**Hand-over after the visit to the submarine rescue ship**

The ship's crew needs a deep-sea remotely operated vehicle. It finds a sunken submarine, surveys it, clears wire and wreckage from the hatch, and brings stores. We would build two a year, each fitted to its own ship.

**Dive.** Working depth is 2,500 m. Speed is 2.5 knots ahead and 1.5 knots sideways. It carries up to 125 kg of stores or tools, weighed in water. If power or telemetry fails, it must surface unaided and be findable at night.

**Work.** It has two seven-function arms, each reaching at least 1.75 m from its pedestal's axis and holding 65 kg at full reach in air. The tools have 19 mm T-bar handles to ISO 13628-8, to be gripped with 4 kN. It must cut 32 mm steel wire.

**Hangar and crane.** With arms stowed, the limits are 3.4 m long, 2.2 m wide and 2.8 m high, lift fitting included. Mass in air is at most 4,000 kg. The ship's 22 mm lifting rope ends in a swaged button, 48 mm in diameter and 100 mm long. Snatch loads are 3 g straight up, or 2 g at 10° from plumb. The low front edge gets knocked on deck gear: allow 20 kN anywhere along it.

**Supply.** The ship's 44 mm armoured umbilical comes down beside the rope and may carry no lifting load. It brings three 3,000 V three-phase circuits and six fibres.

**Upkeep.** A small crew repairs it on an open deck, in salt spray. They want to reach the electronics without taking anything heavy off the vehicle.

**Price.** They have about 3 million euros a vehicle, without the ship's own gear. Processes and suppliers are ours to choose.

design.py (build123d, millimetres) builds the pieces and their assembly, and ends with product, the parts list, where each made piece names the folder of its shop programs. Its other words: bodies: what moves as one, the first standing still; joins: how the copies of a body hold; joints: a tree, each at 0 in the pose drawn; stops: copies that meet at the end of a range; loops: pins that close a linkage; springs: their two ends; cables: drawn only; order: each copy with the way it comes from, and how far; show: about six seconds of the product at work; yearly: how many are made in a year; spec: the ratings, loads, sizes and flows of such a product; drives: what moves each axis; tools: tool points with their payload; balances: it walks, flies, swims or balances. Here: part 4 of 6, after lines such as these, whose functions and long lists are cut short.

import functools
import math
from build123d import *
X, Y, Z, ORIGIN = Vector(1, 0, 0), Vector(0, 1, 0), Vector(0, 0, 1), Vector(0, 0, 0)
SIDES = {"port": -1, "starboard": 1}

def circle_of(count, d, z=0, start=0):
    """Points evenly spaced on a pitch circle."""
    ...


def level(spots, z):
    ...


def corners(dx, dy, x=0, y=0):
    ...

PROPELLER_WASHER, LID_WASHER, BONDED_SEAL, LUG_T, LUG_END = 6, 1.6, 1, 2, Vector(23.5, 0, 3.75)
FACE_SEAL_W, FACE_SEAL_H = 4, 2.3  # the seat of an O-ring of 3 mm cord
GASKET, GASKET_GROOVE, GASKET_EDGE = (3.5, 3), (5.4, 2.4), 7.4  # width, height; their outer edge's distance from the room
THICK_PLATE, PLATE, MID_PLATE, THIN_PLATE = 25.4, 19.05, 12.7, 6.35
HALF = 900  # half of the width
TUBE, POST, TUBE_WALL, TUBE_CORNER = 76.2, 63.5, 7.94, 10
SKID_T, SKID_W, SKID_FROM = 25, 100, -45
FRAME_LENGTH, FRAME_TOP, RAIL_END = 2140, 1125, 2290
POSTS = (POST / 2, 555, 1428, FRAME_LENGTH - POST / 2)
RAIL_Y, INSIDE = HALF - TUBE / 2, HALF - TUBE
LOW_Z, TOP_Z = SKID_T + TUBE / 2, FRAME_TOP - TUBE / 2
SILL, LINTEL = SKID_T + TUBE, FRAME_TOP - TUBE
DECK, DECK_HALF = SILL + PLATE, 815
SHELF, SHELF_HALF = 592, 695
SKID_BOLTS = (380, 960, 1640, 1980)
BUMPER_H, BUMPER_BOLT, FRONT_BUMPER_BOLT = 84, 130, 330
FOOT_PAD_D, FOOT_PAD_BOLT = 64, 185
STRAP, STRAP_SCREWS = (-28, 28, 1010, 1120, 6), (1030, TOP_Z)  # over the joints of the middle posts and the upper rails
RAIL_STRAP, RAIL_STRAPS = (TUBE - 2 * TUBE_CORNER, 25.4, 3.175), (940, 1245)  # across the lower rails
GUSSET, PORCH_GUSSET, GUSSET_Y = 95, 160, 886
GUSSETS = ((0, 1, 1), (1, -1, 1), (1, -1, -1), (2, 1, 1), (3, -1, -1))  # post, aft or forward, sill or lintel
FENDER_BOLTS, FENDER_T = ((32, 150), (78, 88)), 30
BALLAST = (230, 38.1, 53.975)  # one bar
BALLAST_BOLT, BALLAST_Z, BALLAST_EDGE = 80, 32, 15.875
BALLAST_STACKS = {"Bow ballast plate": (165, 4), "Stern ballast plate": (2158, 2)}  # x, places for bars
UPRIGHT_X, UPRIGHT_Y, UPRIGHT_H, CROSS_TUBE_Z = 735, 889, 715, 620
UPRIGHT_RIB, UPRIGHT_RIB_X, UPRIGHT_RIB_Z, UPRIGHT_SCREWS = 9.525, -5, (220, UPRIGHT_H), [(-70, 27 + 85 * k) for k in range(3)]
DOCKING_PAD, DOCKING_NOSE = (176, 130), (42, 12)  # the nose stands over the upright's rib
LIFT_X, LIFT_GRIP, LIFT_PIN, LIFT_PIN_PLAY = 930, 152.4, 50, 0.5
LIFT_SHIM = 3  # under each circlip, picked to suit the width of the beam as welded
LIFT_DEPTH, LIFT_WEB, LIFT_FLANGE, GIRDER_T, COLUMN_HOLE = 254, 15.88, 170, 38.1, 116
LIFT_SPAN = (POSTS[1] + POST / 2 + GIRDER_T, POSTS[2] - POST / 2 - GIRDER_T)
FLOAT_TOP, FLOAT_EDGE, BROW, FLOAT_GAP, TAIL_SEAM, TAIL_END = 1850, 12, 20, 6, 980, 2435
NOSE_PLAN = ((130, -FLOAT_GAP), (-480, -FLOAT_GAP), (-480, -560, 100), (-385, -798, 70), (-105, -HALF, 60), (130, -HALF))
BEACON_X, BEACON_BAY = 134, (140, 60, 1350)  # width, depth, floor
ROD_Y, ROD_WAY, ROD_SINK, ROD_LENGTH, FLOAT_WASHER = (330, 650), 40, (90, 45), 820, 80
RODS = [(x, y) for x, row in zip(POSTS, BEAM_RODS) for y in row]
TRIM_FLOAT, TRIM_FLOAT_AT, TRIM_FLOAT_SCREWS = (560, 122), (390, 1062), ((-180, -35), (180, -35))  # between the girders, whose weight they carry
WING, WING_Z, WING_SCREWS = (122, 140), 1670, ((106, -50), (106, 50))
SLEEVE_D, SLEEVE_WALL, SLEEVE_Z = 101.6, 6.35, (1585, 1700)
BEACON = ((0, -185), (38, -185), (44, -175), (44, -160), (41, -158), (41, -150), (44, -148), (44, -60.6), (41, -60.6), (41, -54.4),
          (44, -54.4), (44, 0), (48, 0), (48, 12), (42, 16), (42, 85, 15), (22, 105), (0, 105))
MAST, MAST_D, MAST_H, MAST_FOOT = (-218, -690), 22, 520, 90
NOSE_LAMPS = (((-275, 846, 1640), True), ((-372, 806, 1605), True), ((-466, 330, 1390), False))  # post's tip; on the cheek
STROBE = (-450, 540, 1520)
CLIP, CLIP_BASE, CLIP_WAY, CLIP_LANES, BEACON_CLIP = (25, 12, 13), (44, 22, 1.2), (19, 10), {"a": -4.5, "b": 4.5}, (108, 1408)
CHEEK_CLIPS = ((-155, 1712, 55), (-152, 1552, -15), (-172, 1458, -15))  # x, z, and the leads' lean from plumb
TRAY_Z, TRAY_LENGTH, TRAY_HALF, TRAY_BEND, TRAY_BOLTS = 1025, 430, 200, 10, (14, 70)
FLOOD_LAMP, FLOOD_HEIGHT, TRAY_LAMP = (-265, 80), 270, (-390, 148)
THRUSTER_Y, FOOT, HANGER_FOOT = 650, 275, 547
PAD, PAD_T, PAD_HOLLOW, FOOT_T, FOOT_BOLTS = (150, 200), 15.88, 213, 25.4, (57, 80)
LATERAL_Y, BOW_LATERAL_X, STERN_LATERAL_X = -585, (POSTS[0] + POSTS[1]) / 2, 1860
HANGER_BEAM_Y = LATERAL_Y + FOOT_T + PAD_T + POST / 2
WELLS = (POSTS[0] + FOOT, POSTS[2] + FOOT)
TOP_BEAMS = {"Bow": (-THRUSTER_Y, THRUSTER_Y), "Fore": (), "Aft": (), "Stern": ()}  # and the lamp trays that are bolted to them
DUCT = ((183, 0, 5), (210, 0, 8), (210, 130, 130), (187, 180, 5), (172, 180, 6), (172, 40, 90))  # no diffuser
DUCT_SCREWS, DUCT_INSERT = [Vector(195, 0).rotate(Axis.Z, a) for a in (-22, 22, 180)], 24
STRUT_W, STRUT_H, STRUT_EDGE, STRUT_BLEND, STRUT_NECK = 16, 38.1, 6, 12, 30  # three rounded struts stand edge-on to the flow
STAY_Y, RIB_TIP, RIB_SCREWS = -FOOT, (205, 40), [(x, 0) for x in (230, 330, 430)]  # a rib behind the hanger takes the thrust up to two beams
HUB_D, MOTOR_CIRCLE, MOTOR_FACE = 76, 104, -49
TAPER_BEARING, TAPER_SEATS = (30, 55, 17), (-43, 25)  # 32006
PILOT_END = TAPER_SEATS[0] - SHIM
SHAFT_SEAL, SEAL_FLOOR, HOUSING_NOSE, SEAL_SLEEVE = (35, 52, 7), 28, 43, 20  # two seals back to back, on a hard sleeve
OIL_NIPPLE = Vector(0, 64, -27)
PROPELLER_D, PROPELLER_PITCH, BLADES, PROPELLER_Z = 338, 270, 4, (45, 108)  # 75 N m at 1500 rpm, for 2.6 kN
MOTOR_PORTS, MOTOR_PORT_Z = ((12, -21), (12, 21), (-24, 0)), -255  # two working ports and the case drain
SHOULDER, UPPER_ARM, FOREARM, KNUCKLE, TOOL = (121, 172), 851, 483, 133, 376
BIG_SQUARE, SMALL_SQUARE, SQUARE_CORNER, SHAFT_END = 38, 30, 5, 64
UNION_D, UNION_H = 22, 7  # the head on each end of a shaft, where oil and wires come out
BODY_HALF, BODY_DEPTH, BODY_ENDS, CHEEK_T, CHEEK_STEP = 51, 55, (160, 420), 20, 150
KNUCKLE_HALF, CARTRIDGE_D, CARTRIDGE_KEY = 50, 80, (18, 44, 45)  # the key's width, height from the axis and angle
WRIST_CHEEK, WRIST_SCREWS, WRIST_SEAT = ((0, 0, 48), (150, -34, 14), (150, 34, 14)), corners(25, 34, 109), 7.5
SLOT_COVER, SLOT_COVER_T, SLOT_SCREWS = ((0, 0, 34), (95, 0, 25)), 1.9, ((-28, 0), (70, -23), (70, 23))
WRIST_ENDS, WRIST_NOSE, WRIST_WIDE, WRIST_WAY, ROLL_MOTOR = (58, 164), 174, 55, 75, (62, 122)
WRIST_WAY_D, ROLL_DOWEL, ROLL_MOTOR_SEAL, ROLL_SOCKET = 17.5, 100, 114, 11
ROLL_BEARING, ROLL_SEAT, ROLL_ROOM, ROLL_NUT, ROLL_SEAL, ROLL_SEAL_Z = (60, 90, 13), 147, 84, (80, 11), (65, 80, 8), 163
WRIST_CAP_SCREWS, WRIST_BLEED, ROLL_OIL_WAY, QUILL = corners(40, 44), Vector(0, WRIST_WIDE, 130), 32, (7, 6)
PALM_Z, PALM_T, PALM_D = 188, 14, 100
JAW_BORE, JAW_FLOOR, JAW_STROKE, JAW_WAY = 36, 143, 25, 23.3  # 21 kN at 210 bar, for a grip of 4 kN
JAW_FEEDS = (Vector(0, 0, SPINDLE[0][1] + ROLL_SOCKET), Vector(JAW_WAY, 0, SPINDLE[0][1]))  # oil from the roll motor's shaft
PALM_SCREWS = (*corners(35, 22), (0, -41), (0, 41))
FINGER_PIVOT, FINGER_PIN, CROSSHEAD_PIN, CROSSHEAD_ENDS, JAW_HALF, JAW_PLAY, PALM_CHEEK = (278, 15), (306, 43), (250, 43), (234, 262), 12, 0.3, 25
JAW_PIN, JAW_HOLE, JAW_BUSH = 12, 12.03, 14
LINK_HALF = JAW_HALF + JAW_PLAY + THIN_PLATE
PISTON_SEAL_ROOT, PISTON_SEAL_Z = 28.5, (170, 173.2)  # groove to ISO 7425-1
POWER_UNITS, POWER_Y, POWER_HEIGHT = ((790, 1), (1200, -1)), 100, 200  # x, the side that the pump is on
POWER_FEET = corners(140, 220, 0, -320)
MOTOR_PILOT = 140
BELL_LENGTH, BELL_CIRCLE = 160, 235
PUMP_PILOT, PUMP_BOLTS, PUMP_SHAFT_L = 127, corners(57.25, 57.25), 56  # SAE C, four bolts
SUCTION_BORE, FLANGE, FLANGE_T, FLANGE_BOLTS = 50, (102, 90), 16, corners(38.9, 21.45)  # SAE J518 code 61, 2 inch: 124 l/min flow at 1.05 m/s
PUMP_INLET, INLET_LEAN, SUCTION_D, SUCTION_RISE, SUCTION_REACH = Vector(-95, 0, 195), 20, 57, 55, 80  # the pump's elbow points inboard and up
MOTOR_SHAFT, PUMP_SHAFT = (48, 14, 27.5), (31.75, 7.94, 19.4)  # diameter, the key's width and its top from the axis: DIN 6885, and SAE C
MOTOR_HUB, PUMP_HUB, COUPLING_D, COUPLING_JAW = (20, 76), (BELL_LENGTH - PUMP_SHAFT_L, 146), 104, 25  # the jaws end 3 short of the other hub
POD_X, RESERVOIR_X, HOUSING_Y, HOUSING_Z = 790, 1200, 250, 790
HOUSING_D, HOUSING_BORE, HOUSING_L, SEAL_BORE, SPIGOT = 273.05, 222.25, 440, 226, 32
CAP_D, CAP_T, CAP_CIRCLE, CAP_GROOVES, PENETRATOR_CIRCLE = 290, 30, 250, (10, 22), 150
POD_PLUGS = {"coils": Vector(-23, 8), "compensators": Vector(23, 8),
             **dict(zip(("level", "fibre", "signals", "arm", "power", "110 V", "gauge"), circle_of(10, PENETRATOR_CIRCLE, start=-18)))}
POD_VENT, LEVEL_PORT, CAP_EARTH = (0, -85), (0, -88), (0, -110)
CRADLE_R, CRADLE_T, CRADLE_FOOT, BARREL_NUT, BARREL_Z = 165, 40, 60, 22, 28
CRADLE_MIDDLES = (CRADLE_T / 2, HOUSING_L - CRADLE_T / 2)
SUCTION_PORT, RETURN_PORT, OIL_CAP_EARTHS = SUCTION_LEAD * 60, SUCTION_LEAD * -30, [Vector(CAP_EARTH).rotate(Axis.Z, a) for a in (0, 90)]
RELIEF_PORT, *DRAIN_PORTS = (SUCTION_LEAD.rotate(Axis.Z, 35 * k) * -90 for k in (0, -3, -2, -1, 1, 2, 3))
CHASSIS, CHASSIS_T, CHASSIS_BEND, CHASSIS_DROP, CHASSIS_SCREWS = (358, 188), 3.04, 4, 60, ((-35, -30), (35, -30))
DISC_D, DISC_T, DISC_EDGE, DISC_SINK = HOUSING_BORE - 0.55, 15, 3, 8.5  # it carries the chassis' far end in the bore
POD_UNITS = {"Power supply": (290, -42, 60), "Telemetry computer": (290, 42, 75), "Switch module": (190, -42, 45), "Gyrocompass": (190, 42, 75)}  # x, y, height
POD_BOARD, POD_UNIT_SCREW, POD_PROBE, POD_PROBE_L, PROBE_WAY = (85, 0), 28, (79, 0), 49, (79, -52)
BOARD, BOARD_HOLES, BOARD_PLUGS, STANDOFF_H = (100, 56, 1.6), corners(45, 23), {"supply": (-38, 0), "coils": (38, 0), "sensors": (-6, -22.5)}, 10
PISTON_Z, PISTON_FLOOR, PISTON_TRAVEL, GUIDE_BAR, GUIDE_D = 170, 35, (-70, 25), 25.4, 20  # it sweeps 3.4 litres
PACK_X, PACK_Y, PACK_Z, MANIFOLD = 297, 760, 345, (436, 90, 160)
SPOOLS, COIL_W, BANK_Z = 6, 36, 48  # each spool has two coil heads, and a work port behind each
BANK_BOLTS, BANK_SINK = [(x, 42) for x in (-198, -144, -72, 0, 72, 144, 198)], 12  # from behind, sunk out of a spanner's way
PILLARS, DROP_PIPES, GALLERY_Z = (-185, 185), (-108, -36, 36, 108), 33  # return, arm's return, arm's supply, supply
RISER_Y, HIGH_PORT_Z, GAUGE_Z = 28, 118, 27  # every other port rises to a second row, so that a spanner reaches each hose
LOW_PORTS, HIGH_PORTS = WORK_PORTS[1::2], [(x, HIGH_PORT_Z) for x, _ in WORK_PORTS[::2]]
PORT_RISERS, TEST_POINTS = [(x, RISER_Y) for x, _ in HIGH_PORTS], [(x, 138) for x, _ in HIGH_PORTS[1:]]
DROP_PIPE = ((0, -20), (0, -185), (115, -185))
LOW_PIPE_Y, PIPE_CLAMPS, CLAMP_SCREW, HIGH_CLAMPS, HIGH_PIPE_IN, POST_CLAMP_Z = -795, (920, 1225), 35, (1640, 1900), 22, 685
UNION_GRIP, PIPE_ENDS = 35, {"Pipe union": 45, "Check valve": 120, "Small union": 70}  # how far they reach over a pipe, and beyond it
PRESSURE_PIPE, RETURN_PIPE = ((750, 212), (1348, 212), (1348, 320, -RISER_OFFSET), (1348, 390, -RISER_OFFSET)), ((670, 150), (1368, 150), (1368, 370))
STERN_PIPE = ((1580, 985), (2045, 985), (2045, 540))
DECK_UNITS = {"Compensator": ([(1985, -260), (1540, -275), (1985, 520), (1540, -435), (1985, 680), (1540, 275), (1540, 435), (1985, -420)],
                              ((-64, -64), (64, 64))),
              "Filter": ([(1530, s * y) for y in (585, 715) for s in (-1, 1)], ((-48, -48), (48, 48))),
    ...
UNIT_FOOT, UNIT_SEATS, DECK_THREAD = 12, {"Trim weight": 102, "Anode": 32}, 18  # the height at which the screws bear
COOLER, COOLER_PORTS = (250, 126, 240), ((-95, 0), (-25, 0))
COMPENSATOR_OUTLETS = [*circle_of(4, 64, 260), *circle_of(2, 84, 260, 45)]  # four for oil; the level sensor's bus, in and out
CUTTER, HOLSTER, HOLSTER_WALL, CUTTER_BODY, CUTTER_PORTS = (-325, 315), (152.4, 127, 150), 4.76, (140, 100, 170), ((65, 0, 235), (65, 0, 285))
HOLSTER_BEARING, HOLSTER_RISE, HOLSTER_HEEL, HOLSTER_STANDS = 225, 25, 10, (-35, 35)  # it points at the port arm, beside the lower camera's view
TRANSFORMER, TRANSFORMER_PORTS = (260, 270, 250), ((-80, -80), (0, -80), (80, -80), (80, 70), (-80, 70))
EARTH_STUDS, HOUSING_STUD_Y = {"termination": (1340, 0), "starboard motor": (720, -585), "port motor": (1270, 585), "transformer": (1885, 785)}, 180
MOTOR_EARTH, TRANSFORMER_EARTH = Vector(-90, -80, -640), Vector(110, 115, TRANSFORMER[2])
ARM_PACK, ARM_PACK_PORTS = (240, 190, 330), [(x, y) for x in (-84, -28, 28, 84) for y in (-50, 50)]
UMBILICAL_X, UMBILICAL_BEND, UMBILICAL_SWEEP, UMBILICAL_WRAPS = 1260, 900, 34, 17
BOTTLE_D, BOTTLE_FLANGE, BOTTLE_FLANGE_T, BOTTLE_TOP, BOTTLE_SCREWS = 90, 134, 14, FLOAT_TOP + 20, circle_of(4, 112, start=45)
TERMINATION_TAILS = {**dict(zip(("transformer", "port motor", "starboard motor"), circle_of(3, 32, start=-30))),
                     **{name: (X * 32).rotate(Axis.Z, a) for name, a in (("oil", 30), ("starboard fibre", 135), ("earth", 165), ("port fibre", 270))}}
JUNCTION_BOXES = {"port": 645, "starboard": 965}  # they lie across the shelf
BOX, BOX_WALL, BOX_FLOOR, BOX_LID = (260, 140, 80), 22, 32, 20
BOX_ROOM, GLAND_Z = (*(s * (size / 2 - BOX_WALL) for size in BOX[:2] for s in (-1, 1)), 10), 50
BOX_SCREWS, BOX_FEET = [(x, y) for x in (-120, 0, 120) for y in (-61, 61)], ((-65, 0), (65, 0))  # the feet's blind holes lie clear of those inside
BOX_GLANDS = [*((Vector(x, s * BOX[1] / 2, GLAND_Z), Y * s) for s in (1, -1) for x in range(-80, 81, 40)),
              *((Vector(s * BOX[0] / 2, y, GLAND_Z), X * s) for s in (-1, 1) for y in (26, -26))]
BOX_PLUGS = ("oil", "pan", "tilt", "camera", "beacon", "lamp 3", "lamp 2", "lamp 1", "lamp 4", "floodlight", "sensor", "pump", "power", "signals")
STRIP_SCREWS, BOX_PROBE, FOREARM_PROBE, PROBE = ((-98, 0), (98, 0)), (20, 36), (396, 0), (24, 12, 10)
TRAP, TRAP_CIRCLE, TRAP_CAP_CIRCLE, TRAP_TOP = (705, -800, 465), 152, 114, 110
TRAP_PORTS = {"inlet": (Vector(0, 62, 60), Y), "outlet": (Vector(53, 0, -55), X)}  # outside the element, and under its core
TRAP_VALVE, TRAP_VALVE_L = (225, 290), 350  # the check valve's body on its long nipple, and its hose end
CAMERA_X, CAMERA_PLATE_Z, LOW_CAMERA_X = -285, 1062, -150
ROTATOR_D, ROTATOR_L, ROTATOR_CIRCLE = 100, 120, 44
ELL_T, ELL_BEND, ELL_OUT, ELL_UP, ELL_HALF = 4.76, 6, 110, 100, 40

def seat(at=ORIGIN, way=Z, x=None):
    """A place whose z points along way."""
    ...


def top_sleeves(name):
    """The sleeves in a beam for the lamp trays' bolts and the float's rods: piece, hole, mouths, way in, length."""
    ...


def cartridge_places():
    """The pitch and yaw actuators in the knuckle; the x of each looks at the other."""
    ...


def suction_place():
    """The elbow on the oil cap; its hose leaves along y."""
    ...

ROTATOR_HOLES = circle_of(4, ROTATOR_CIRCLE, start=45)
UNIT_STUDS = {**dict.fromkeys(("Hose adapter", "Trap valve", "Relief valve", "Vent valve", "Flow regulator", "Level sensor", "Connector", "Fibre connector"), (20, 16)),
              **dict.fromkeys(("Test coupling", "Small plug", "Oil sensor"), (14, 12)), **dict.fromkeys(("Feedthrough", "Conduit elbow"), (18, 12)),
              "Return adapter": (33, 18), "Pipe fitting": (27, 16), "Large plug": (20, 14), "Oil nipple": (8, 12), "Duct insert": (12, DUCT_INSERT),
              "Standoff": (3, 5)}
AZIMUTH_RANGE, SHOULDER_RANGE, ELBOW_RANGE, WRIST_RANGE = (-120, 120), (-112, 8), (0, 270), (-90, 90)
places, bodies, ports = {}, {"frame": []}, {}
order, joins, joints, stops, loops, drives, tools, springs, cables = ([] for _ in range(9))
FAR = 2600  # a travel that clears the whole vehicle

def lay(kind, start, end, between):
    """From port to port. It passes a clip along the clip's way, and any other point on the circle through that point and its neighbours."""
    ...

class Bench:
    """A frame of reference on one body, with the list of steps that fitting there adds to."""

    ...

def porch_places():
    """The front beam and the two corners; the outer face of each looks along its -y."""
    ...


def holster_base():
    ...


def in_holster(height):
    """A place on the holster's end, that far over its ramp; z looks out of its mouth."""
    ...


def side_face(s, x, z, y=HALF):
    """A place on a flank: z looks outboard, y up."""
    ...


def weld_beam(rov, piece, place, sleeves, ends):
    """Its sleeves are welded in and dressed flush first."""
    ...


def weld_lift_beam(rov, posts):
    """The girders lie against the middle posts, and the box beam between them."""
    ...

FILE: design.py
def weld_frame(rov):
    """TIG fillets all round each tube, each plate of the lift path, the thrusters' pads and the hanger's rib; other plates are stitched."""
    sills = [rov.put("Lower rail", Pos(0, -RAIL_Y, LOW_Z))]
    floor = [rov.put("Cross beam", seat((x, 0, LOW_Z), Z, Y), Z * FAR, weld=sills) for x in POSTS]
    sills.append(rov.put("Lower rail", seat((0, RAIL_Y, LOW_Z), -Z, X), Y * FAR, weld=floor))
    front, *slanted = porch_places()
    porch = [rov.put("Porch corner", place, Z * FAR, weld=[sill]) for place, sill in zip(slanted, sills)]
    porch.append(rov.put("Porch beam", front, Z * FAR, weld=porch))
    rov.put("Deck", Pos(Z * DECK), Z * FAR, weld=floor)
    apron = rov.put("Porch deck", Pos(Z * DECK), Z * FAR, weld=[floor[0], *porch])
    stands = [rov.put("Holster stand", holster_base() * seat(Y * y, -Y, X), Z * FAR, weld=[apron]) for y in HOLSTER_STANDS]
    rov.put("Cutter holster", in_holster(HOLSTER[0] / 2), Z * FAR, weld=stands)
    posts = {s: [rov.put("Middle post" if x in POSTS[1:3] else "Post", seat((x, s * RAIL_Y, 0), -Y * s, Z), Z * FAR, weld=[sill]) for x in POSTS]
             for s, sill in zip((-1, 1), sills)}
    bearers = [rov.put("Cross beam", seat((POSTS[k], 0, SHELF - PLATE - TUBE / 2), Z, Y), Z * FAR, weld=[posts[-1][k], posts[1][k]]) for k in (1, 2)]
    rov.put("Shelf", Pos(Z * SHELF), Z * FAR, weld=bearers)
    girders = weld_lift_beam(rov, posts)
    lintels = [rov.put("Upper rail", seat((0, s * RAIL_Y, TOP_Z), -Z * s, X), Z * FAR, weld=posts[s] + girders) for s in (-1, 1)]
    roof = [weld_beam(rov, name + " top beam", seat((x, 0, TOP_Z), Z, Y), top_sleeves(name), lintels) for name, x in zip(TOP_BEAMS, POSTS)]
    joins.extend([beam, girder, "weld"] for beam, girder in zip(roof[1:3], girders))
    hangers = [rov.put(name + " hanger beam", Pos(0, y, TOP_Z), Z * FAR, weld=ends)
               for name, y, ends in (("Bow", HANGER_BEAM_Y, roof[:2]), ("Stern", HANGER_BEAM_Y, roof[2:]), ("Stern", STAY_Y, roof[2:]))]
    pads = [(seat((POSTS[0], 0, LINTEL), -Z, X), roof[0], -X), (seat((WELLS[1], STAY_Y, LINTEL), -Z, Y), hangers[2], X)]
    pads += [(seat((x, HANGER_BEAM_Y - POST / 2, TOP_Z), -Y, Z), beam, Z) for x, beam in zip((BOW_LATERAL_X, STERN_LATERAL_X), hangers)]
    pads += [(seat((FRAME_LENGTH, s * THRUSTER_Y, TOP_Z), X, Z), roof[3], X) for s in (-1, 1)]
    for place, beam, out in pads:
        rov.put("Thruster pad", place, out * FAR, weld=[beam])
    rov.put("Hanger rib", seat((STERN_LATERAL_X, LATERAL_Y + FOOT_T, TOP_Z - HANGER_FOOT), -X, Z), -Z * 20, X * FAR, weld=hangers[1:])
    rov.put("Clamp pad", seat((POSTS[3] - POST / 2, -RAIL_Y, POST_CLAMP_Z), -X, Y), -Y * FAR, weld=[posts[-1][3]])
    rov.put("Camera plate", Pos(Z * CAMERA_PLATE_Z), -X * FAR, weld=roof[:1])
    rov.put("Trap bracket", Pos(TRAP), -Y * FAR, weld=[posts[-1][1]])
    uprights = []
    for s, sill, lintel in zip((-1, 1), sills, lintels):
        uprights.append(rov.put("Upright", seat((UPRIGHT_X, s * (UPRIGHT_Y - PLATE / 2), FRAME_TOP), -Y, X), Z * FAR, weld=[lintel]))
        rov.put("Upright rib", seat((UPRIGHT_X + UPRIGHT_RIB_X, s * (UPRIGHT_Y + UPRIGHT_RIB / 2), FRAME_TOP), Y, Z), Y * s * FAR, weld=uprights[-1:])
        for piece, (k, aft, up) in [*(("Gusset", g) for g in GUSSETS), ("Porch gusset", (0, -1, 1)), ("Stern gusset", (3, 1, 1))]:
            corner = (POSTS[k] + aft * POST / 2, s * GUSSET_Y, SILL if up > 0 else LINTEL)
            rov.put(piece, seat(corner, -Y * aft * up, X * aft), Y * s * FAR, weld=[posts[s][k], sill if up > 0 else lintel])
        rov.put("Stern post", seat((RAIL_END - 16, s * (GUSSET_Y - 12), SILL), Y, Z), Z * FAR, weld=[sill])
        for x in RAIL_STRAPS:
            rov.put("Rail strap", seat((x, s * (HALF + RAIL_STRAP[2] / 2), LOW_Z), Y, Z), Y * s * FAR, weld=[sill])
        for (piece, (x, _)), guide in zip(BALLAST_STACKS.items(), ("Ballast guide", "Stern ballast guide")):
            holder = rov.on(side_face(s, x, BALLAST_Z))
            plate = holder.put(piece, Location(), Z * FAR, weld=[sill])
            for end in (-1, 1):
                holder.put(guide, seat((end * ((BALLAST[0] + BALLAST_EDGE) / 2 + 1), 0, MID_PLATE + BALLAST[1] / 2), Z, Y), Z * FAR, weld=[plate])
    rov.put("Cross tube", seat((UPRIGHT_X, 0, FRAME_TOP + CROSS_TUBE_Z), Y), Z * FAR, weld=uprights)
    for s, upright in zip((-1, 1), uprights):
        middle = (UPRIGHT_X, s * (HALF - DOCKING_PAD[1] / 2), FRAME_TOP + UPRIGHT_H + PLATE / 2)
        rov.put("Docking pad", seat(middle, -Z * s, X) * Pos(-Z * PLATE / 2), Z * FAR, weld=[upright])


def fit_guards(rov):
    grip = TUBE + SKID_T - 14
    strips = [("Skid", seat((0, s * RAIL_Y, SKID_T), -Z, X), SKID_BOLTS) for s in (-1, 1)]
    for k, place in enumerate(porch_places()):
        bolt = BUMPER_BOLT if k else FRONT_BUMPER_BOLT
        strips.append(("Corner bumper" if k else "Front bumper", place * seat(-Y * TUBE / 2, -Y, X), (-bolt, bolt)))
    strips += [("Foot pad", place * seat((FOOT_PAD_BOLT, 0, s * TUBE / 2), Z * s), (0,)) for s, place in zip(SIDES.values(), porch_places()[1:])]
    for piece, place, bolts in strips:
        strip = rov.on(place)
        strip.put(piece, Location(), Z * 200)
        strip.bolts(10, 100, [(x, 0, SKID_T - 14) for x in bolts], Z, grip)
    for strap in (rov.on(side_face(s, x, 0)) for s in (-1, 1) for x in POSTS[1:3]):
        strap.put("Post strap", Location(), Z * 200)
        strap.screws(8, 16, [(0, z, THIN_PLATE) for z in STRAP_SCREWS], Z)
    corner = rov.on(side_face(-1, FRAME_LENGTH, SILL, GUSSET_Y + THIN_PLATE / 2))
    corner.put("Fender", Location(), Z * 200)
    corner.bolts(8, 35, level(FENDER_BOLTS, FENDER_T - 12), Z, FENDER_T - 12 + THIN_PLATE)


def fit_ballast(rov):
    """The upper half of each stack's places stays empty, for the vehicle's trim."""
    _, thick, high = BALLAST
    for s in (-1, 1):
        for x, bars in BALLAST_STACKS.values():
            holder = rov.on(side_face(s, x, BALLAST_Z, HALF + MID_PLATE))
            for k in range(bars // 2):
                holder.put("Ballast bar", Pos(0, (k + 0.5) * high, thick / 2), Z * 200)
            holder.screws(10, 40, [(e * BALLAST_BOLT, (k + 0.5) * high, thick - 10) for e in (-1, 1) for k in range(bars // 2)], Z)


def fit_lift_pin(rov, z, way):
    place = seat(Vector(LIFT_X, 0, z) - way * LIFT_GRIP / 2, way)
    pin = rov.put("Lift pin", place, -way * FAR)
    rov.put("Lift shim", place * Pos(Z * LIFT_GRIP), way * FAR)
    rov.put("Circlip 50", place * Pos(Z * (LIFT_GRIP + LIFT_SHIM + 0.5)), way * FAR, snap=[pin])


def bolt_down(bench, feet, length=40):
    """M12 screws up through the deck."""
    bench.screws(12, length, level(feet, -PLATE), -Z)


def fit_board(bench, x, y, z):
    spots = [(x + u, y + v) for u, v in BOARD_HOLES]
    bench.several("Standoff", level(spots, z), Z, 80)
    bench.put("Valve board", Pos(x, y, z + STANDOFF_H), Z * 100)
    bench.screws(3, 6, level(spots, z + STANDOFF_H + BOARD[2]), Z)


def fit_leak_probe(bench, place):
    probe = bench.on(place)
    probe.put("Leak probe", Location(), Z * 100)
    probe.screws(4, 16, [Z * PROBE[2]], Z)


def sealed(bench, piece, place, grooves=CAP_GROOVES):
    """A cap with its O-rings, made ready aside."""
    cap = bench.aside(place)
    cap.put(piece)
    for z in grooves:
        cap.put("O-ring 218x5", Pos(Z * z), Z * 60)
    return cap


def earth_stud(rov, name, at, way, out):
    """A lug that is bolted to the shelf or the deck; it points along way, and comes in from out."""
    rov.put("Earth lug", seat(at, Z, way), Z * 120, out * FAR)
    rov.bolts(8, 35, [Vector(at) + Z * LUG_T], Z, LUG_T + PLATE, Z * 45, out * FAR)
    rov.on(seat(at, Z, way)).port(name + " stud", LUG_END, X)


def earth_lug(bench, name, at, out, way):
    """A lug on a screw of its own, in a bared spot of a case."""
    lug = bench.on(seat(at, out, way))
    lug.put("Earth lug", Location(), Z * 40)
    lug.screws(8, 16, [Z * LUG_T], Z)
    lug.port(name + " earth", LUG_END, X)


def close_with(housing, cap, name):
    """The cap's screws bear on bare metal, and so bond the tube and both caps."""
    end = Bench(cap.place, "frame", housing.steps)
    end.take(cap, name, -Z * 500)
    end.screws(8, 45, circle_of(4, CAP_CIRCLE, -CAP_T, 45), -Z)


def fit_housing(rov, name, x, s, cradle, fill):
    housing = rov.aside(side_face(s, x, HOUSING_Z, HOUSING_Y))
    housing.put("Housing tube")
    for z, way in zip(CRADLE_MIDDLES, (-Z, Z)):
        housing.put(cradle, Pos(Z * (z - CRADLE_T / 2)), way * 100)
        housing.step([housing.copy("Barrel nut", Pos(e * CRADLE_FOOT, SHELF - HOUSING_Z + BARREL_Z, z)) for e in (-1, 1)], way * 60)
    housing.screws(8, 35, [(0, CRADLE_R, z) for z in CRADLE_MIDDLES], Y)
    fill(housing, name, seat(Z * HOUSING_L, -Z, -X))
    lug = ports[name + " earth"]
    earth_stud(rov, name, (x, s * HOUSING_STUD_Y, SHELF), lug[2], lug[2])
    stud = ports[name + " stud"]
    rov.take(housing, name, Y * s * FAR)
    bolt_down(rov.on(Pos(x, s * (HOUSING_Y + HOUSING_L / 2), SHELF)), corners(CRADLE_FOOT, (HOUSING_L - CRADLE_T) / 2), 60)
    lay("earth", lug, stud, [(lug[1] + stud[1]) / 2 + lug[2] * 40])


def wire_pod(tray):
    """Connectors and units ride on the one cap, so no wire moves when it is drawn."""
    supply, computer, switches, gyro = (Vector(x, y, CHASSIS_T + high) for x, y, high in POD_UNITS.values())
    feed, coils, sensors = (plug + POD_BOARD for plug in level(BOARD_PLUGS.values(), CHASSIS_T + STANDOFF_H + BOARD[2]))
    pins = {lead: Vector(UNIT_STUDS["Connector"][1] - CAP_T - SPIGOT, p.X, p.Y + CHASSIS_DROP) for lead, p in POD_PLUGS.items()}
    beside, along = Y * 2.2, X * 4.2
    for pin, socket, high in ((pins["110 V"], supply + (-30, -24), 85), (pins["fibre"], computer + (-30, 24), 105),
                              (pins["power"], switches + (-30, -6), 100), (pins["signals"], computer + (0, 4), 125),
                              (pins["arm"] - beside, switches + (-10, 12), 120), (pins["arm"] + beside, computer + (0, -24), 150),
                              (pins["compensators"] - beside, switches + (-30, 24), 85), (pins["compensators"] + beside, computer + (-15, 14), 112),
                              (pins["coils"], coils, 50), (pins["gauge"], sensors - along, 32), (pins["level"], sensors + along, 32)):
        tray.lay("wire", pin, (20, pin.Y, pin.Z), (socket.X, socket.Y, high), socket)
    for a, rise, b, fall in ((supply + (-30, 0), 80, switches + (25, 0), 80), (supply + (30, 20), 95, computer + (30, -20), 95),
                             (supply + (-30, 14), 85, feed - beside, 38), (computer + (-32, -16), 130, feed + beside, 38),
                             (computer + (-15, -24), 95, switches + (30, 31), 95), (computer + (-30, 0), 95, gyro + (22, 0), 95)):
        tray.lay("wire", a, (a.X, a.Y, rise), (b.X, b.Y, fall), b)
    tray.lay("wire", (POD_PROBE[0], -6, -20), (*PROBE_WAY, -20), (*PROBE_WAY, 45), (sensors.X, sensors.Y, 45), sensors)


def fill_pod(housing, name, outer_end):
    cap = sealed(housing, "Blank cap", Location())
    earth_lug(cap, name, (*CAP_EARTH, -CAP_T), -Z, X)
    close_with(housing, cap, name + " inner cap")
    cap = sealed(housing, "Pod cap", outer_end)
    cap.sockets(name, [(lead, spot - Z * CAP_T, -Z) for lead, spot in POD_PLUGS.items()], {"fibre": "Fibre connector"})
    cap.several("Vent valve", [(*POD_VENT, -CAP_T)], -Z, 40)
    tray = cap.aside(seat((0, -CHASSIS_DROP, SPIGOT), Y, Z))
    chassis = tray.put("Chassis")
    disc = tray.on(seat((CHASSIS[0], 0, CHASSIS_DROP), X, Y))
    disc.put("Chassis disc", Location(), Z * 50)
    disc.bolts(8, 20, level(CHASSIS_SCREWS, DISC_T - DISC_SINK), Z, DISC_T - DISC_SINK + CHASSIS_T)
    tray.put("Grommet", Pos(PROBE_WAY), Z * 30, snap=[chassis])
    tray.put("Pod probe", Pos(POD_PROBE), -Z * 50)
    tray.screws(4, 10, [(*POD_PROBE, CHASSIS_T)], Z)
    for piece, (x, y, _) in POD_UNITS.items():
        tray.put(piece, Pos(x, y, CHASSIS_T), Z * 100)
        tray.screws(4, 10, [(x + e * POD_UNIT_SCREW, y, 0) for e in (-1, 1)], -Z)
    fit_board(tray, *POD_BOARD, CHASSIS_T)
    wire_pod(tray)
    cap.take(tray, name + " chassis", Z * 100)
    cap.screws(6, 16, level(CHASSIS_SCREWS, SPIGOT + CHASSIS_T), Z)
    close_with(housing, cap, name + " outer cap")


def fit_suction_elbow(flange_face, name):
    flange_face.put("Suction elbow", Location(), Z * 40)
    flange_face.screws(12, 40, level(FLANGE_BOLTS, FLANGE_T), Z, Z * 200)
    flange_face.port(name + " suction", (0, SUCTION_REACH, SUCTION_RISE), Y)


def fill_reservoir(housing, name, outer_end):
    """The diaphragm goes in on the oil cap. The spring is caged between piston and cap under a press, and goes in with them."""
    aft = X * housing.way(X).X
    cap = sealed(housing, "Oil cap", Rot(0, 0, -90 * (aft.X > 0)), CAP_GROOVES[:1])
    bead, crown = cap.unit("Diaphragm rim", "Diaphragm crown", name + " piston", Location(), Z * 60)
    joins.append([bead, *cap.steps[0]["put"], "snap"])
    cap.several("Relief valve", [RELIEF_PORT - Z * CAP_T], -Z, 40)
    cap.fittings("Return adapter", name + " return", [RETURN_PORT - Z * CAP_T], -Z)
    cap.fittings("Hose adapter", name + " drain", [spot - Z * CAP_T for spot in DRAIN_PORTS], -Z, ["Large plug"] * name.startswith("starboard"))
    earth_lug(Bench(housing.place, steps=cap.steps), name, (*CAP_EARTH, -CAP_T), -Z, aft)
    close_with(housing, cap, name + " oil cap")
    fit_suction_elbow(Bench(cap.place * suction_place(), steps=housing.steps), name)
    cage = housing.aside()
    piston = cage.on(Pos(Z * PISTON_Z), name + " piston")
    piston.put("Reservoir piston", glue=[crown])
    guide = piston.put("Guide rod", Pos(Z * PISTON_FLOOR), Z * 100)
    piston.screws(12, 40, [Z * 12], -Z)
    piston.joint("frame", PISTON_TRAVEL, "slide", holds_by="load")
    spring = cage.put("Reservoir spring", outer_end, Z * 400)
    springs.append({"copy": spring, "from": ["frame", housing.point(Z * HOUSING_L)], "to": [piston.body, piston.point(Z * PISTON_FLOOR)]})
    lid = cage.put("Spring cap", outer_end, Z * 200)
    clip = cage.on(body=piston.body).put("Circlip 20", Pos(Z * (HOUSING_L + CAP_T - PISTON_TRAVEL[0])), Z * 30, snap=[guide])
    cage.on(outer_end).sockets(name, [("level", (*LEVEL_PORT, -CAP_T), -Z)], {"level": "Level sensor"})
    housing.take(cage, piston.body, Z * 400)
    housing.on(outer_end).screws(8, 45, circle_of(4, CAP_CIRCLE, -CAP_T, 45), -Z)
    stops.extend({"joint": piston.body, "at": at, "between": [stop, lid]} for at, stop in zip(PISTON_TRAVEL, (clip, guide)))


def fit_junction_box(rov, side, s):
    """It parts its pod's two trunks into one socket for each lead; a compensator keeps it full of oil."""
    place = seat((JUNCTION_BOXES[side], 0, SHELF), Z, Y * s)
    box, fittings = rov.aside(place), {"oil": "Hose adapter"}
    box.put("Junction box")
    box.put("Terminal strip", Pos(Z * BOX_FLOOR), Z * 100)
    box.screws(4, 12, level(STRIP_SCREWS, BOX_FLOOR + 5), Z)
    fit_leak_probe(box, Pos(*BOX_PROBE, BOX_FLOOR))
    box.lay("wire", *((BOX_PROBE[0], y, BOX_FLOOR + 7.5) for y in (BOX_PROBE[1] - PROBE[1] / 2, 12)))
    box.sockets(side + " box", [(lead, *gland) for lead, gland in zip(BOX_PLUGS, BOX_GLANDS)], fittings)
    for lead, (spot, out) in zip(BOX_PLUGS, BOX_GLANDS):
        turn = [spot - out * 42] if out.X else []
        if lead not in fittings:
            box.lay("wire", spot - out * UNIT_STUDS["Connector"][1], *turn, (spot.X - out.X * 42, math.copysign(12, spot.Y), GLAND_Z))
    box.put("Box gasket", Pos(Z * (BOX[2] - GASKET_GROOVE[1])), Z * 50)
    box.put("Box lid", Pos(Z * BOX[2]), Z * 50)
    box.washered(35, level(BOX_SCREWS, BOX[2] + BOX_LID))
    box.bleed_screw(Z * (BOX[2] + BOX_LID), Z)
    rov.take(box, side + " box", X * 150, Y * FAR)
    bolt_down(rov.on(place), BOX_FEET)


def fit_shelf(rov):
    for side, s in SIDES.items():
        fit_junction_box(rov, side, s)
    bottle = rov.on(Pos(X * UMBILICAL_X))
    bottle.put("Termination", Location(), Z * FAR)
    for s in (-1, 1):
        bottle.screws(8, 25, [p + Z * (FRAME_TOP + BOTTLE_FLANGE_T) for p in BOTTLE_SCREWS if p.Y * s > 0], Z, Y * s * FAR)
    for name, tail in TERMINATION_TAILS.items():
        bottle.port("termination " + name, tail + Z * FRAME_TOP, -Z)
        bottle.port(name + " tail", tail + Z * (FRAME_TOP - LIFT_DEPTH), -Z)
    earth_stud(rov, "termination", (*EARTH_STUDS["termination"], SHELF), -X, X)
    for side, s in SIDES.items():
        fit_housing(rov, side + " pod", POD_X, s, "Pod cradle", fill_pod)
        fit_housing(rov, side + " reservoir", RESERVOIR_X, s, "Cradle", fill_reservoir)


def fit_power_unit(rov, x, s):
    side = "port" if s < 0 else "starboard"
    unit = rov.aside(side_face(s, x, DECK + POWER_HEIGHT, POWER_Y))
    shaft = unit.on(body=side + " pump")
    shaft.joint("frame")
    shaft.drive(unit.unit("Power motor", "Power motor shaft", shaft.body), 305, 610, 10500, brake=False)
    shaft.put("Coupling", Location(), Z * 100)
    shaft.several("Set screw", [(MOTOR_SHAFT[2] + 10, 0, sum(MOTOR_HUB) / 2)], X, 40)
    shaft.put("Coupling spider", Location(), Z * 100)
    unit.put(f"O-ring {MOTOR_PILOT}x3", Pos(Z * FACE_SEAL_H / 2), Z * 200)
    unit.put("Bell housing", Location(), Z * 200)
    unit.screws(12, 40, circle_of(6, BELL_CIRCLE, 20), Z)
    unit.put(f"O-ring {PUMP_PILOT}x3", Pos(Z * (BELL_LENGTH - FACE_SEAL_H / 2)), Z * 50)
    pump = unit.aside()
    pump.unit("Pump", "Pump shaft", shaft.body, Pos(Z * BELL_LENGTH))
    hub = pump.on(body=shaft.body)
    hub.put("Pump hub", Location(), -Z * 100)
    hub.several("Set screw", [(PUMP_SHAFT[2] + 10, 0, sum(PUMP_HUB) / 2)], X, 40)
    unit.take(pump, side + " pump", Z * 200)
    unit.screws(12, 40, level(PUMP_BOLTS, BELL_LENGTH + 20), Z)
    fit_suction_elbow(unit.on(seat(PUMP_INLET + Z * BELL_LENGTH, -X, Y.rotate(Axis.X, INLET_LEAN))), side + " pump")
    unit.port(side + " pump pressure", (50, 0, BELL_LENGTH + 250), Z)
    unit.port(side + " pump drain", (0, 68, BELL_LENGTH + 55), Y)
    unit.port(side + " pump coil", (0, 100, BELL_LENGTH + 220), Z)
    unit.port(side + " motor", (0, 90, -670), -Z)
    unit.port(side + " motor oil", (0, -60, -640), -Z)
    earth_lug(unit, side + " motor", MOTOR_EARTH, -Z, -Y)
    rov.take(unit, side + " power unit", Y * s * FAR)
    bolt_down(rov.on(Pos(x, s * POWER_Y, DECK)), [(u, s * v) for u, v in POWER_FEET])
    earth_stud(rov, side + " motor", (*EARTH_STUDS[side + " motor"], DECK), X * s, -Y * s)


def fit_deck_units(rov):
    """Those nearest the middle go in first: through the sides of the middle bay, then through the bow and the stern."""
    outlets = {"Filter": [(0, -28, 300), (0, 28, 300)], "Accumulator": [(0, 0, 215)], "Compensator": COMPENSATOR_OUTLETS, "Depth gauge": [(0, 0, 200)],
               "Transformer": level(TRANSFORMER_PORTS, TRANSFORMER[2] + 30), "Sonar": [(62, 0, 30)],
               "Arm valve pack": level(ARM_PACK_PORTS, ARM_PACK[2] + 25), "Oil cooler": level(COOLER_PORTS, COOLER[2] + 20)}
    units = [(piece, n, spot, feet) for piece, (spots, feet) in DECK_UNITS.items() for n, spot in enumerate(level(spots, DECK), 1)]
    for piece, n, spot, feet in sorted(units, key=lambda unit: abs(unit[2].X - LIFT_X)):
        stand, grip = rov.on(Pos(spot)), UNIT_SEATS.get(piece, UNIT_FOOT)
        out = Y * spot.Y if POSTS[1] < spot.X < POSTS[2] else X * (spot.X - LIFT_X)
        stand.put(piece, Location(), Z * 240, out.normalized() * FAR)
        stand.screws(12, grip + DECK_THREAD, level(feet, grip), Z, Z * (ARM_PACK[2] - 1.5 * grip), out.normalized() * FAR)
        for letter, outlet in zip("abcdefgh", outlets.get(piece, ())):
            stand.port(f"{piece.lower()} {n}{letter}", outlet, Z)
        if piece == "Transformer":
            earth_lug(stand, "transformer", TRANSFORMER_EARTH, Z, X)
            earth_stud(rov, "transformer", (*EARTH_STUDS["transformer"], DECK), X, X)


def stow_cutter(rov):
    holster = rov.on(in_holster(HOLSTER_WALL + CUTTER_BODY[0] / 2))
    holster.put("Cable cutter", Location(), Z * FAR, rests=["Cutter holster-1", "Holster stand-1", "Holster stand-2"])
    for letter, outlet in zip("ab", CUTTER_PORTS):
        holster.port("cable cutter " + letter, outlet, X)

def fit_pipe_end(run, piece, name, pipe, at, way):
    run.put(piece, seat(at, way, Z), way * 50, clamp=[pipe])
    run.port(name, Vector(at) + way * PIPE_ENDS[piece], way)


def fit_valve_pack(rov, side, s):
    length, deep, high = MANIFOLD
    pack = rov.aside(seat((PACK_X, s * PACK_Y, PACK_Z), Z, -X * s))
    pack.put("Manifold")
    pack.put("Valve bank", Location(), -Y * 100)
    pack.screws(10, 90, [(x, deep - BANK_SINK, z) for x, z in BANK_BOLTS], Y)
    pack.several("Test coupling", [(x, 0, z) for x, z in TEST_POINTS], -Y, 100)
    pack.several("Small plug", level(PORT_RISERS, high), Z, 40)
    spares = ["Large plug"] * 2 + ["Large plug", "Flow regulator"] * (side == "port")
    pack.fittings("Hose adapter", side + " valve", [(x, deep, z) for x, z in sorted(LOW_PORTS + HIGH_PORTS)[::-s]], Y, spares)
    pack.fittings("Oil sensor", side + " gauge", [(-s * x, deep, GAUGE_Z) for x in DROP_PIPES[::-3]], Y, ["Small plug"])
    pack.port(side + " coils", (-190, -25, BANK_Z + 32), Z)
    unions = pack.several("Pipe fitting", [(-s * x, deep / 2, 0) for x in DROP_PIPES], -Z, 50)
    for k, (x, union) in enumerate(zip(DROP_PIPES, unions), 1):
        pipe = pack.on(seat((-s * x, deep / 2, 0), X, Y))
        drop = pipe.put("Drop pipe", Location(), -Y * 60, clamp=[union])  # the union's nut drives a cutting ring into it
        fit_pipe_end(pipe, "Pipe union", f"{side} drop {k}", drop, DROP_PIPE[-1], X)
    pack.step([pack.copy("Pillar", Pos(x, deep / 2, DECK - PACK_Z)) for x in PILLARS], -Z * 250)
    rov.take(pack, side + " valve pack", Z * 200, Y * s * FAR)
    bolt_down(rov.on(Pos(PACK_X, s * (PACK_Y - deep / 2), DECK)), [(x, 0) for x in PILLARS])


def fit_thruster(bench, name, duct):
    """Built onto a bracket that is already there."""
    drive = bench.aside()
    rotor = drive.aside(body=name + " propeller")
    housing = drive.put("Bearing housing")
    shaft = rotor.put("Propeller shaft")
    # The front cup is pressed in by its own face; the rear one slides, so that the shim sets the play.
    (_, rear), (cup, front) = (on.unit("Taper bearing cup", "Taper bearing cone", rotor.body, seat(Z * z, way), -Z * 150)
                               for on, z, way in zip((rotor.on(body="frame"), drive), TAPER_SEATS, (Z, -Z)))
    joins.extend(([rear, shaft, "press"], [front, shaft, "press"], [cup, housing, "press"]))
    rotor.put("Key", Location(), X * 30)
    drive.take(rotor, name + " shaft", -Z * 250)
    drive.on(body=rotor.body).put("Seal sleeve", Pos(Z * TAPER_SEATS[1]), Z * 150)  # the propeller's nut clamps it on the cone
    for z, way in ((SEAL_FLOOR, Z), (SEAL_FLOOR + 2 * SHAFT_SEAL[2], -Z)):
        drive.put("Shaft seal", seat(Z * z, way), Z * 150, press=[housing])
    drive.sockets(name, [("oil", OIL_NIPPLE, Y)], {"oil": "Oil nipple"})
    drive.put("Bearing shim", Pos(Z * PILOT_END), -Z * 100)
    drive.put("O-ring 55x3", Pos(Z * (MOTOR_FACE + FACE_SEAL_H / 2)), -Z * 100)
    rotor.joint("frame")
    rotor.drive(drive.unit("Thruster motor", "Thruster motor shaft", rotor.body, Location(), -Z * 100), 75, 90, 9000, brake=False)
    bench.take(drive, name + " drive", -Z * 250)
    bench.screws(10, 65, circle_of(4, MOTOR_CIRCLE, start=45), Z)
    screw = bench.on(body=rotor.body)
    screw.put("Propeller key", Location(), X * 30)
    screw.put("Propeller", Location(), Z * 200)
    screw.put("Propeller washer", Pos(Z * PROPELLER_Z[1]), Z * 100)
    screw.put("Lock nut M16", Pos(Z * (PROPELLER_Z[1] + PROPELLER_WASHER)), Z * 100)
    nozzle = bench.aside()
    nozzle.put(duct)
    nozzle.several("Duct insert", DUCT_SCREWS, -Z, 40)
    bench.take(nozzle, name + " duct", Z * 250)
    bench.screws(8, 60, [p - Z * STRUT_H for p in DUCT_SCREWS], -Z)
    for letter, spot in zip("abc", level(MOTOR_PORTS, MOTOR_PORT_Z)):
        bench.port(f"{name} {letter}", spot, -Z)


def fit_inner_thrusters(rov):
    for name, x, foot, out in (("bow vertical", WELLS[0], -X, -X), ("stern vertical", WELLS[1], -Y, X)):
        place = seat((x, 0, LINTEL - PAD_T), Z, foot)
        unit = rov.aside(place)
        unit.put("Thruster bracket")
        fit_thruster(unit, name, "Black duct")
        rov.take(unit, name + " thruster", -Z * (DUCT[3][1] + 10), out * FAR)
        rov.on(place).foot_bolts(FOOT, -FOOT_T, -Z)
    for name, x, foot, bracket, duct in (("bow lateral", BOW_LATERAL_X, FOOT, "Thruster bracket", "Black duct"),
                                         ("stern lateral", STERN_LATERAL_X, HANGER_FOOT, "Thruster hanger", "Duct")):
        place = seat((x, LATERAL_Y, TOP_Z - foot), -Y, Z)
        unit = rov.aside(place)
        unit.put(bracket)
        fit_thruster(unit, name, duct)
        rov.take(unit, name + " thruster", -Z * 85, -Y * 235, -Z * 30, -Y * FAR)
        rov.on(place).foot_bolts(foot, 0, Z)
        if foot == HANGER_FOOT:
            rov.on(place).screws(12, 50, level(RIB_SCREWS, 0), Z)


def fit_stern_thrusters(rov, side, s):
    place = seat((FRAME_LENGTH + PAD_T + FOOT_T, s * THRUSTER_Y, TOP_Z + FOOT), X, -Z)
    pair = rov.aside(place)
    pair.put("Stern bracket")
    fit_thruster(pair, side + " upper", "Duct")
    fit_thruster(pair.on(seat(X * 2 * FOOT, Z, -X)), side + " lower", "Duct")
    rov.take(pair, side + " stern thrusters", X * FAR)
    rov.on(place).foot_bolts(FOOT, 0, Z)


def fit_pipes(rov):
    # Each clamp is sold as two halves with their screws; it is drawn in one piece, and slid on
    rack = rov.aside()
    clamps = [rack.put("Twin pipe clamp", Pos(PIPE_CLAMPS[1], LOW_PIPE_Y, DECK))]
    run = rack.on(seat(Y * LOW_PIPE_Y, -Y, X))
    pipes = [run.put(piece, Location(), X * 800, clamp=clamps) for piece in ("Pressure pipe", "Return pipe")]
    rack.put("Twin pipe clamp", Pos(PIPE_CLAMPS[0], LOW_PIPE_Y, DECK), -X * 400, clamp=pipes)
    for name, pipe, line, top in zip(("pressure", "return"), pipes, (PRESSURE_PIPE, RETURN_PIPE), ("Pipe union", "Check valve")):
        fit_pipe_end(run, "Pipe union", name + " pipe fore", pipe, line[0], -X)
        fit_pipe_end(run, top, name + " pipe aft", pipe, line[-1], Y)
    rov.take(rack, "low pipes", -X * 10, -Y * FAR)
    bolt_down(rov.on(Pos(0, LOW_PIPE_Y + CLAMP_SCREW, DECK)), [(x, 0) for x in PIPE_CLAMPS])
    rack, post = rov.aside(), seat((POSTS[3] - POST / 2 - MID_PLATE, -RAIL_Y, POST_CLAMP_Z), X, -Z)
    run = rack.on(seat(Y * (HIGH_PIPE_IN - RAIL_Y), -Y, X))
    pipe = run.put("Stern pipe")
    for x in reversed(HIGH_CLAMPS):
        rack.put("Pipe hanger", Pos(x, -RAIL_Y, LINTEL), -X * 500, clamp=[pipe])
    rack.put("Post clamp", post, -Z * 200, clamp=[pipe])
    fit_pipe_end(run, "Small union", "stern pipe fore", pipe, STERN_PIPE[0], -X)
    fit_pipe_end(run, "Small union", "stern pipe aft", pipe, STERN_PIPE[-1], -Y)
    rov.take(rack, "stern pipe", -Z * 100, -Y * FAR)
    rov.screws(6, 16, [(x, -RAIL_Y, LINTEL - 6) for x in HIGH_CLAMPS], -Z, -Z * 60, -Y * FAR)
    rov.on(post).screws(6, 16, [-Z * 6], -Z)


def fit_trap(rov):
    trap = rov.on(Pos(TRAP))
    trap.put("Trap body", Location(), Z * 110, -Y * FAR)
    trap.screws(8, 35, circle_of(4, TRAP_CIRCLE, 18, 45), Z, Z * 70, -Y * FAR)
    (inlet, back), (outlet, aft) = TRAP_PORTS.values()
    trap.fittings("Hose adapter", "trap inlet", [inlet], back)
    trap.put("Trap valve", seat(outlet, aft, Z), aft * 40)
    trap.port("trap outlet", outlet + aft * TRAP_VALVE_L, aft)
    trap.put("Trap element", Location(), Z * 140, -Y * FAR)
    cap = trap.aside(Pos(Z * TRAP_TOP))
    cap.put("Trap cap")
    cap.put("O-ring 91x3", Pos(-Z * 8), -Z * 40)
    trap.take(cap, "trap cap", Z * 20, -Y * FAR)
    trap.washered(30, circle_of(4, TRAP_CAP_CIRCLE, TRAP_TOP + 19, 45))


def fit_camera(rov, name, at, way):
    base = rov.on(seat(at, way, way.cross(X)))
    head, parent = base.aside(), "frame"
    stage = head
    for axis, span in (("pan", (-90, 90)), ("tilt", (-60, 60))):
        moving = stage.on(Pos(Z * ROTATOR_L), f"{name} {axis}")
        moving.joint(parent, span)
        moving.drive(stage.unit("Rotator", "Rotator output", moving.body, Location(), Z * 200), 20, 35, 30)
        stage.port(moving.body, (0, -ROTATOR_D / 2, 40), -Y)
        if axis == "tilt":
            stage.screws(6, 16, [p - Z * ELL_T for p in ROTATOR_HOLES], -Z)
        moving.put("Camera bracket", Location(), Z * 100)
        moving.screws(6, 16, [p + Z * ELL_T for p in ROTATOR_HOLES], Z)
        stage, parent = moving.on(seat((ELL_OUT - ELL_T, 0, ELL_UP), -X, Z)), moving.body
    stage.put("Camera", Rot(0, 0, 90), Z * 200)
    stage.screws(6, 16, [p - Z * ELL_T for p in ROTATOR_HOLES], -Z)
    stage.port(name + " camera", (0, -90, 55), -Y)
    base.take(head, name + " camera", Y * FAR)
    base.screws(6, 30, [p - Z * PLATE for p in ROTATOR_HOLES], -Z)


def fit_on_post(rov, name, piece, place, tip, out, block):
    """It is screwed tight on its post, which is then bonded in with the light aimed."""
    bench = rov.aside()
    bench.put("Lamp post", seat(tip, out), glue=[block])
    bench.put(piece, place, out * 200)
    rov.take(bench, name, out * 200)


def fit_trim_float(rov, side, s):
    place = Pos(0, s * TRIM_FLOAT_AT[0], TRIM_FLOAT_AT[1])
    bench, ends = rov.aside(place), [([Vector(x, *spot) for spot in TRIM_FLOAT_SCREWS], out) for x, out in zip(LIFT_SPAN, (-X, X))]
    block = bench.put("Trim float")
    for spots, out in ends:
        joins.extend([insert, block, "glue"] for insert in bench.several("Float insert", spots, out, 60))
    rov.take(bench, side + " trim float", Z * 200, X * FAR)
    for spots, out in ends:
        rov.on(place).screws(8, 50, [spot + out * GIRDER_T for spot in spots], out, (out - Z) * 100, Y * s * FAR)


def fit_float(rov, side, s):
    nose = rov.put(f"{side.capitalize()} nose float", Location(), Z * FAR)
    middle, waist = (rov.put(f"{side.capitalize()} {block} float", Location(), Y * s * FAR) for block in ("middle", "waist"))
    rov.put(f"{side.capitalize()} tail float", Location(), Z * FAR, glue=[waist])
    rods, floor = [(x, s * y) for x, y in RODS], FLOAT_TOP - ROD_SINK[1]
    rov.several("Float rod", level(rods, FLOAT_TOP - 8), Z, 900)
    for beam, moves in zip(POSTS, ((X * 60, Y * s * FAR), (-X * 70,), (X * 60, Y * s * FAR), (X * FAR,))):
        rov.several("Lock nut M16", [(x, y, LINTEL) for x, y in rods if x == beam], -Z, 40, *moves)
    rov.screws(8, 16, [(UPRIGHT_X + x, s * UPRIGHT_Y, FRAME_TOP + z) for x, z in UPRIGHT_SCREWS], Y * s)
    rov.several("Float washer", level(rods, floor), Z, 100)
    rov.several("Lock nut M16", level(rods, floor + MID_PLATE), Z, 100)
    flank = rov.on(side_face(s, BEACON_X, WING_Z))
    screws = [(e * u, v) for u, v in WING_SCREWS for e in (-1, 1)]
    for u, v in screws:
        flank.put("Float insert", Pos(u, v, 0), Z * 100, glue=[nose if u * s > 0 else middle])
    holder = rov.aside(seat((BEACON_X, s * (HALF + THIN_PLATE / 2), 0), Z, -X * s))
    sleeve = holder.put("Beacon sleeve")
    for e in (-1, 1):
        holder.put("Beacon wing", seat(Z * WING_Z, -Y * e, X * e), X * e * 50, weld=[sleeve])
    holder.unit("Beacon", "Beacon head", "frame", Pos(Z * SLEEVE_Z[1]), Z * 300)
    holder.several("Set screw", [(0, -51, sum(SLEEVE_Z) / 2)], -Y, 30)
    holder.port(side + " beacon", Z * (SLEEVE_Z[1] + BEACON[0][1]), -Z)
    rov.take(holder, side + " beacon", Y * s * 200)
    flank.screws(8, 20, level(screws, THIN_PLATE), Z)
    for k, ((x, y, z), on_cheek) in enumerate(NOSE_LAMPS, 1):
        tip, out = Vector(x, s * y, z), Y * s if on_cheek else -X
        lamp = seat(tip + out * 50 + X * 25, -X, -out) if on_cheek else seat(tip, -X, -Z)
        fit_on_post(rov, f"{side} lamp {k}", "Lamp", lamp, tip, out, nose)
        rov.on(lamp).port(f"{side} lamp {k}", *((ORIGIN, -Z) if on_cheek else ((50, 0, 25), X)))
    tip = Vector(STROBE[0], s * STROBE[1], STROBE[2])
    fit_on_post(rov, side + " strobe", "Strobe", seat(tip, -X, -Z), tip, -X, nose)
    if s < 0:
        rov.put("Mast", Pos(*MAST, FLOAT_TOP), Z * 200, glue=[nose])
    front, rear = (Vector(x, -s * y) for x, y, _ in NOSE_PLAN[3:5])
    along = (rear - front).normalized()
    clips = [(front + along * ((x - front.X) / along.X) + Z * z, Z.cross(along) * s, lean) for x, z, lean in CHEEK_CLIPS]
    for k, (spot, out, lean) in enumerate([*clips, ((BEACON_CLIP[0], s * (HALF - BEACON_BAY[1]), BEACON_CLIP[1]), Y * s, 0)], 1):
        clip = rov.on(seat(spot, out, Z.cross(out)) * Rot(0, 0, -s * lean))
        clip.put("Cable clip", Location(), Z * 100, glue=[nose])
        for lane, x in CLIP_LANES.items():
            clip.port(f"{side} clip {k}{lane}", (-s * x, 0, CLIP_WAY[1] / 2), -Y)


def fit_lamp_tray(rov, side, s):
    tray = rov.on(Pos(0, s * THRUSTER_Y, TRAY_Z))
    tray.put("Lamp tray", Location(), Z * FAR)
    tray.bolts(12, 90, [(-THIN_PLATE, y, z) for z, y in corners(*TRAY_BOLTS, TOP_Z - TRAY_Z)], -X, THIN_PLATE + POST)
    x, y = FLOOD_LAMP
    flood = tray.on(seat((x, s * y, THIN_PLATE + FLOOD_HEIGHT), -X, -Z))
    flood.unit("Floodlight", "Floodlight hood", "frame", Location(), Z * FAR)
    flood.port(side + " floodlight", (FLOOD_HEIGHT - 40, 0, -38), -Z)
    tray.screws(10, 20, [(x + u, s * y, 0) for u in (-25, 25)], -Z)
    x, y = TRAY_LAMP
    lamp = tray.on(seat((x + 25, s * y, THIN_PLATE + 50), -X, -Z))
    lamp.put("Lamp", Location(), Z * FAR)
    lamp.port(side + " lamp 4", ORIGIN, -Z)
    tray.screws(10, 20, [(x, s * y, 0)], -Z)


def clipped_pin(bench, piece, spot, half):
    pin = bench.put(piece, Pos(spot), -Z * 100)
    bench.put(f"Circlip {JAW_PIN}", Pos(*spot, half + JAW_PLAY), Z * 30, snap=[pin])


def fit_jaw(roll, flat, side, spindle):
    """roll has z along the tool; flat has x along it, and z along the fingers' pins."""
    gland = roll.aside()
    palm = gland.put("Palm")
    gland.put("Rod seal", seat(Z * (PALM_Z + 4), -Z), -Z * 30)
    gland.put("Seal retainer", Pos(Z * (PALM_Z - 1.6)), -Z * 30, press=[palm])
    gland.put("O-ring 60x3", Pos(Z * (PALM_Z + FACE_SEAL_H / 2)), -Z * 30)
    ram = gland.on(body=side + " jaw")
    ram.joint(roll.body, (-JAW_STROKE, 0), "slide", at=Z * PALM_Z)
    piston = ram.put("Jaw piston", Location(), -Z * 100)
    ram.drive([spindle, piston], 19000, 21400, 25)
    ram.put("Piston seal", Pos(Z * sum(PISTON_SEAL_Z) / 2), -Z * 40, snap=[piston])  # stretched over a cone into its groove
    slide = Bench(flat.place, ram.body, gland.steps)
    slide.put("Crosshead", Location(), X * 100)
    slide.screws(6, 40, [X * CROSSHEAD_ENDS[1]], X)
    roll.take(gland, side + " palm", Z * 100)
    roll.screws(6, 16, level(PALM_SCREWS, PALM_Z + PALM_T - 6.5), Z)
    for name, turn in (("finger", 0), ("thumb", 180)):
        finger = flat.aside(Rot(turn, 0, 0), f"{side} {name}")
        blade = finger.put("Finger")
        joins.extend([bush, blade, "press"] for bush in finger.several("Finger bush", level([FINGER_PIVOT, FINGER_PIN], 0), Z, 40))
        finger.joint(roll.body, at=FINGER_PIVOT)
        flat.take(finger, finger.body, X * 100)
        link = flat.on(Rot(turn, 0, 0), finger.body + " link")
        clipped_pin(link.on(body=roll.body), "Pivot pin", FINGER_PIVOT, PALM_CHEEK)
        link.step([link.copy("Jaw link", Pos(Z * e * (LINK_HALF - THIN_PLATE / 2))) for e in (-1, 1)], Y * 100)
        for spot in (CROSSHEAD_PIN, FINGER_PIN):
            clipped_pin(link, "Link pin", spot, LINK_HALF)
        link.joint(ram.body, at=CROSSHEAD_PIN)
        loops.append({"between": [link.body, finger.body], "at": link.point(FINGER_PIN), "axis": link.way(Z)})
    return palm


def build_hand(knuckle, side):
    """The wrist's housing, roll drive and jaw, made ready aside; x along the tool from the yaw axis, which is y."""
    hand = knuckle.aside(Pos(X * KNUCKLE), side + " wrist yaw")
    wrist = hand.on(seat(ORIGIN, X, Y))
    roll = wrist.on(body=side + " wrist roll")
    housing = wrist.put("Wrist housing")
    roll.joint(hand.body, at=Z * ROLL_SEAT)
    motor = wrist.aside()
    roll.drive(motor.unit("Roll motor", "Roll motor shaft", roll.body), 170, 200, 190)
    motor.put("O-ring 75x3", Pos(Z * ROLL_MOTOR_SEAL), Z * 50)
    motor.on(body=roll.body).several("Transfer tube", JAW_FEEDS, Z, 30)
    wrist.take(motor, side + " roll motor", Z * 150)
    for e in (-1, 1):
        wrist.several("Dowel 10x16", [(e * (BODY_HALF - 16.2), 0, ROLL_DOWEL)], X * e, 40)  # the cheeks keep them in
        wrist.screws(8, 20, [(0, e * (WRIST_WIDE - 6), sum(ROLL_MOTOR) / 2)], Y * e)
    nose = wrist.aside()
    turning, gland = nose.on(body=roll.body), nose.aside()
    spindle = turning.put("Wrist spindle")
    cap = gland.put("Wrist cap")
    gland.put("Wrist seal", Pos(Z * ROLL_SEAL_Z), -Z * 50, press=[cap])
    gland.put(f"O-ring {ROLL_BEARING[1]}x3", Pos(Z * (WRIST_ENDS[1] - FACE_SEAL_H / 2)), -Z * 50)
    nose.take(gland, side + " wrist cap", -Z * 100)
    _, race = nose.unit("Wrist bearing outer ring", "Wrist bearing inner ring", roll.body, Pos(Z * ROLL_SEAT), -Z * 100)
    joins.append([race, spindle, "press"])
    turning.put("Spindle nut", Pos(Z * ROLL_SEAT), -Z * 100)
    wrist.take(nose, side + " spindle", Z * 100)
    wrist.screws(6, 20, level(WRIST_CAP_SCREWS, WRIST_NOSE), Z)
    wrist.bleed_screw(WRIST_BLEED, Y)
    tools.append({"on": fit_jaw(roll, hand, side, spindle), "at": hand.point(X * (TOOL - 25)), "payload_kg": 65})
    for kind, e in (("flat lead", -1), ("flat tubes", 1)):
        slot = e * (SHAFT_END + 1.6)
        hand.lay(kind, (UNION_D / 2, slot), (WRIST_WAY + 2, slot), (WRIST_WAY + 2, e * CARTRIDGE_D / 2))
    return hand


def fit_slot_cover(face):
    face.put("Slot cover", Location(), Z * 50)
    face.screws(4, 10, level(SLOT_SCREWS, SLOT_COVER_T), Z)


def build_wrist(forearm, side):
    knuckle = forearm.aside(Pos(X * FOREARM), side + " wrist pitch")
    yaw = knuckle.on(seat(X * KNUCKLE, Y, X), side + " wrist yaw")
    knuckle.put("Knuckle")
    for place, moving, parent, shaft_body in zip(cartridge_places(), (knuckle, yaw), (forearm.body, knuckle.body), (forearm.body, yaw.body)):
        case = knuckle.on(place)
        moving.joint(parent, WRIST_RANGE, after={forearm.body: 90})  # the stowed arm unfolds first
        moving.drive(case.unit("Wrist actuator", "Wrist vane", shaft_body, Location(), Z * 150), 400, 440, 60)
        for e in (-1, 1):
            case.screws(8, 20, [Y * e * KNUCKLE_HALF], Y * e)
    for kind, y in (("lead", -3.5), ("tubes", 3.5)):
        knuckle.lay(kind, (CARTRIDGE_D / 2, y), (KNUCKLE - CARTRIDGE_D / 2, y))
    hand = build_hand(knuckle, side)
    for e, steps in ((-1, hand.steps), (1, knuckle.steps)):
        cheek = Bench(yaw.place * seat(Z * e * BODY_HALF, Z * e, X), yaw.body, steps)
        cheek.put("Wrist cheek", Location(), Z * 100)
        cheek.screws(8, 20, level(WRIST_SCREWS, WRIST_SEAT), Z)
        fit_slot_cover(cheek.on(Pos(Z * CHEEK_T)))
        if e < 0:
            knuckle.take(hand, side + " hand", -Y * 200)
    return knuckle
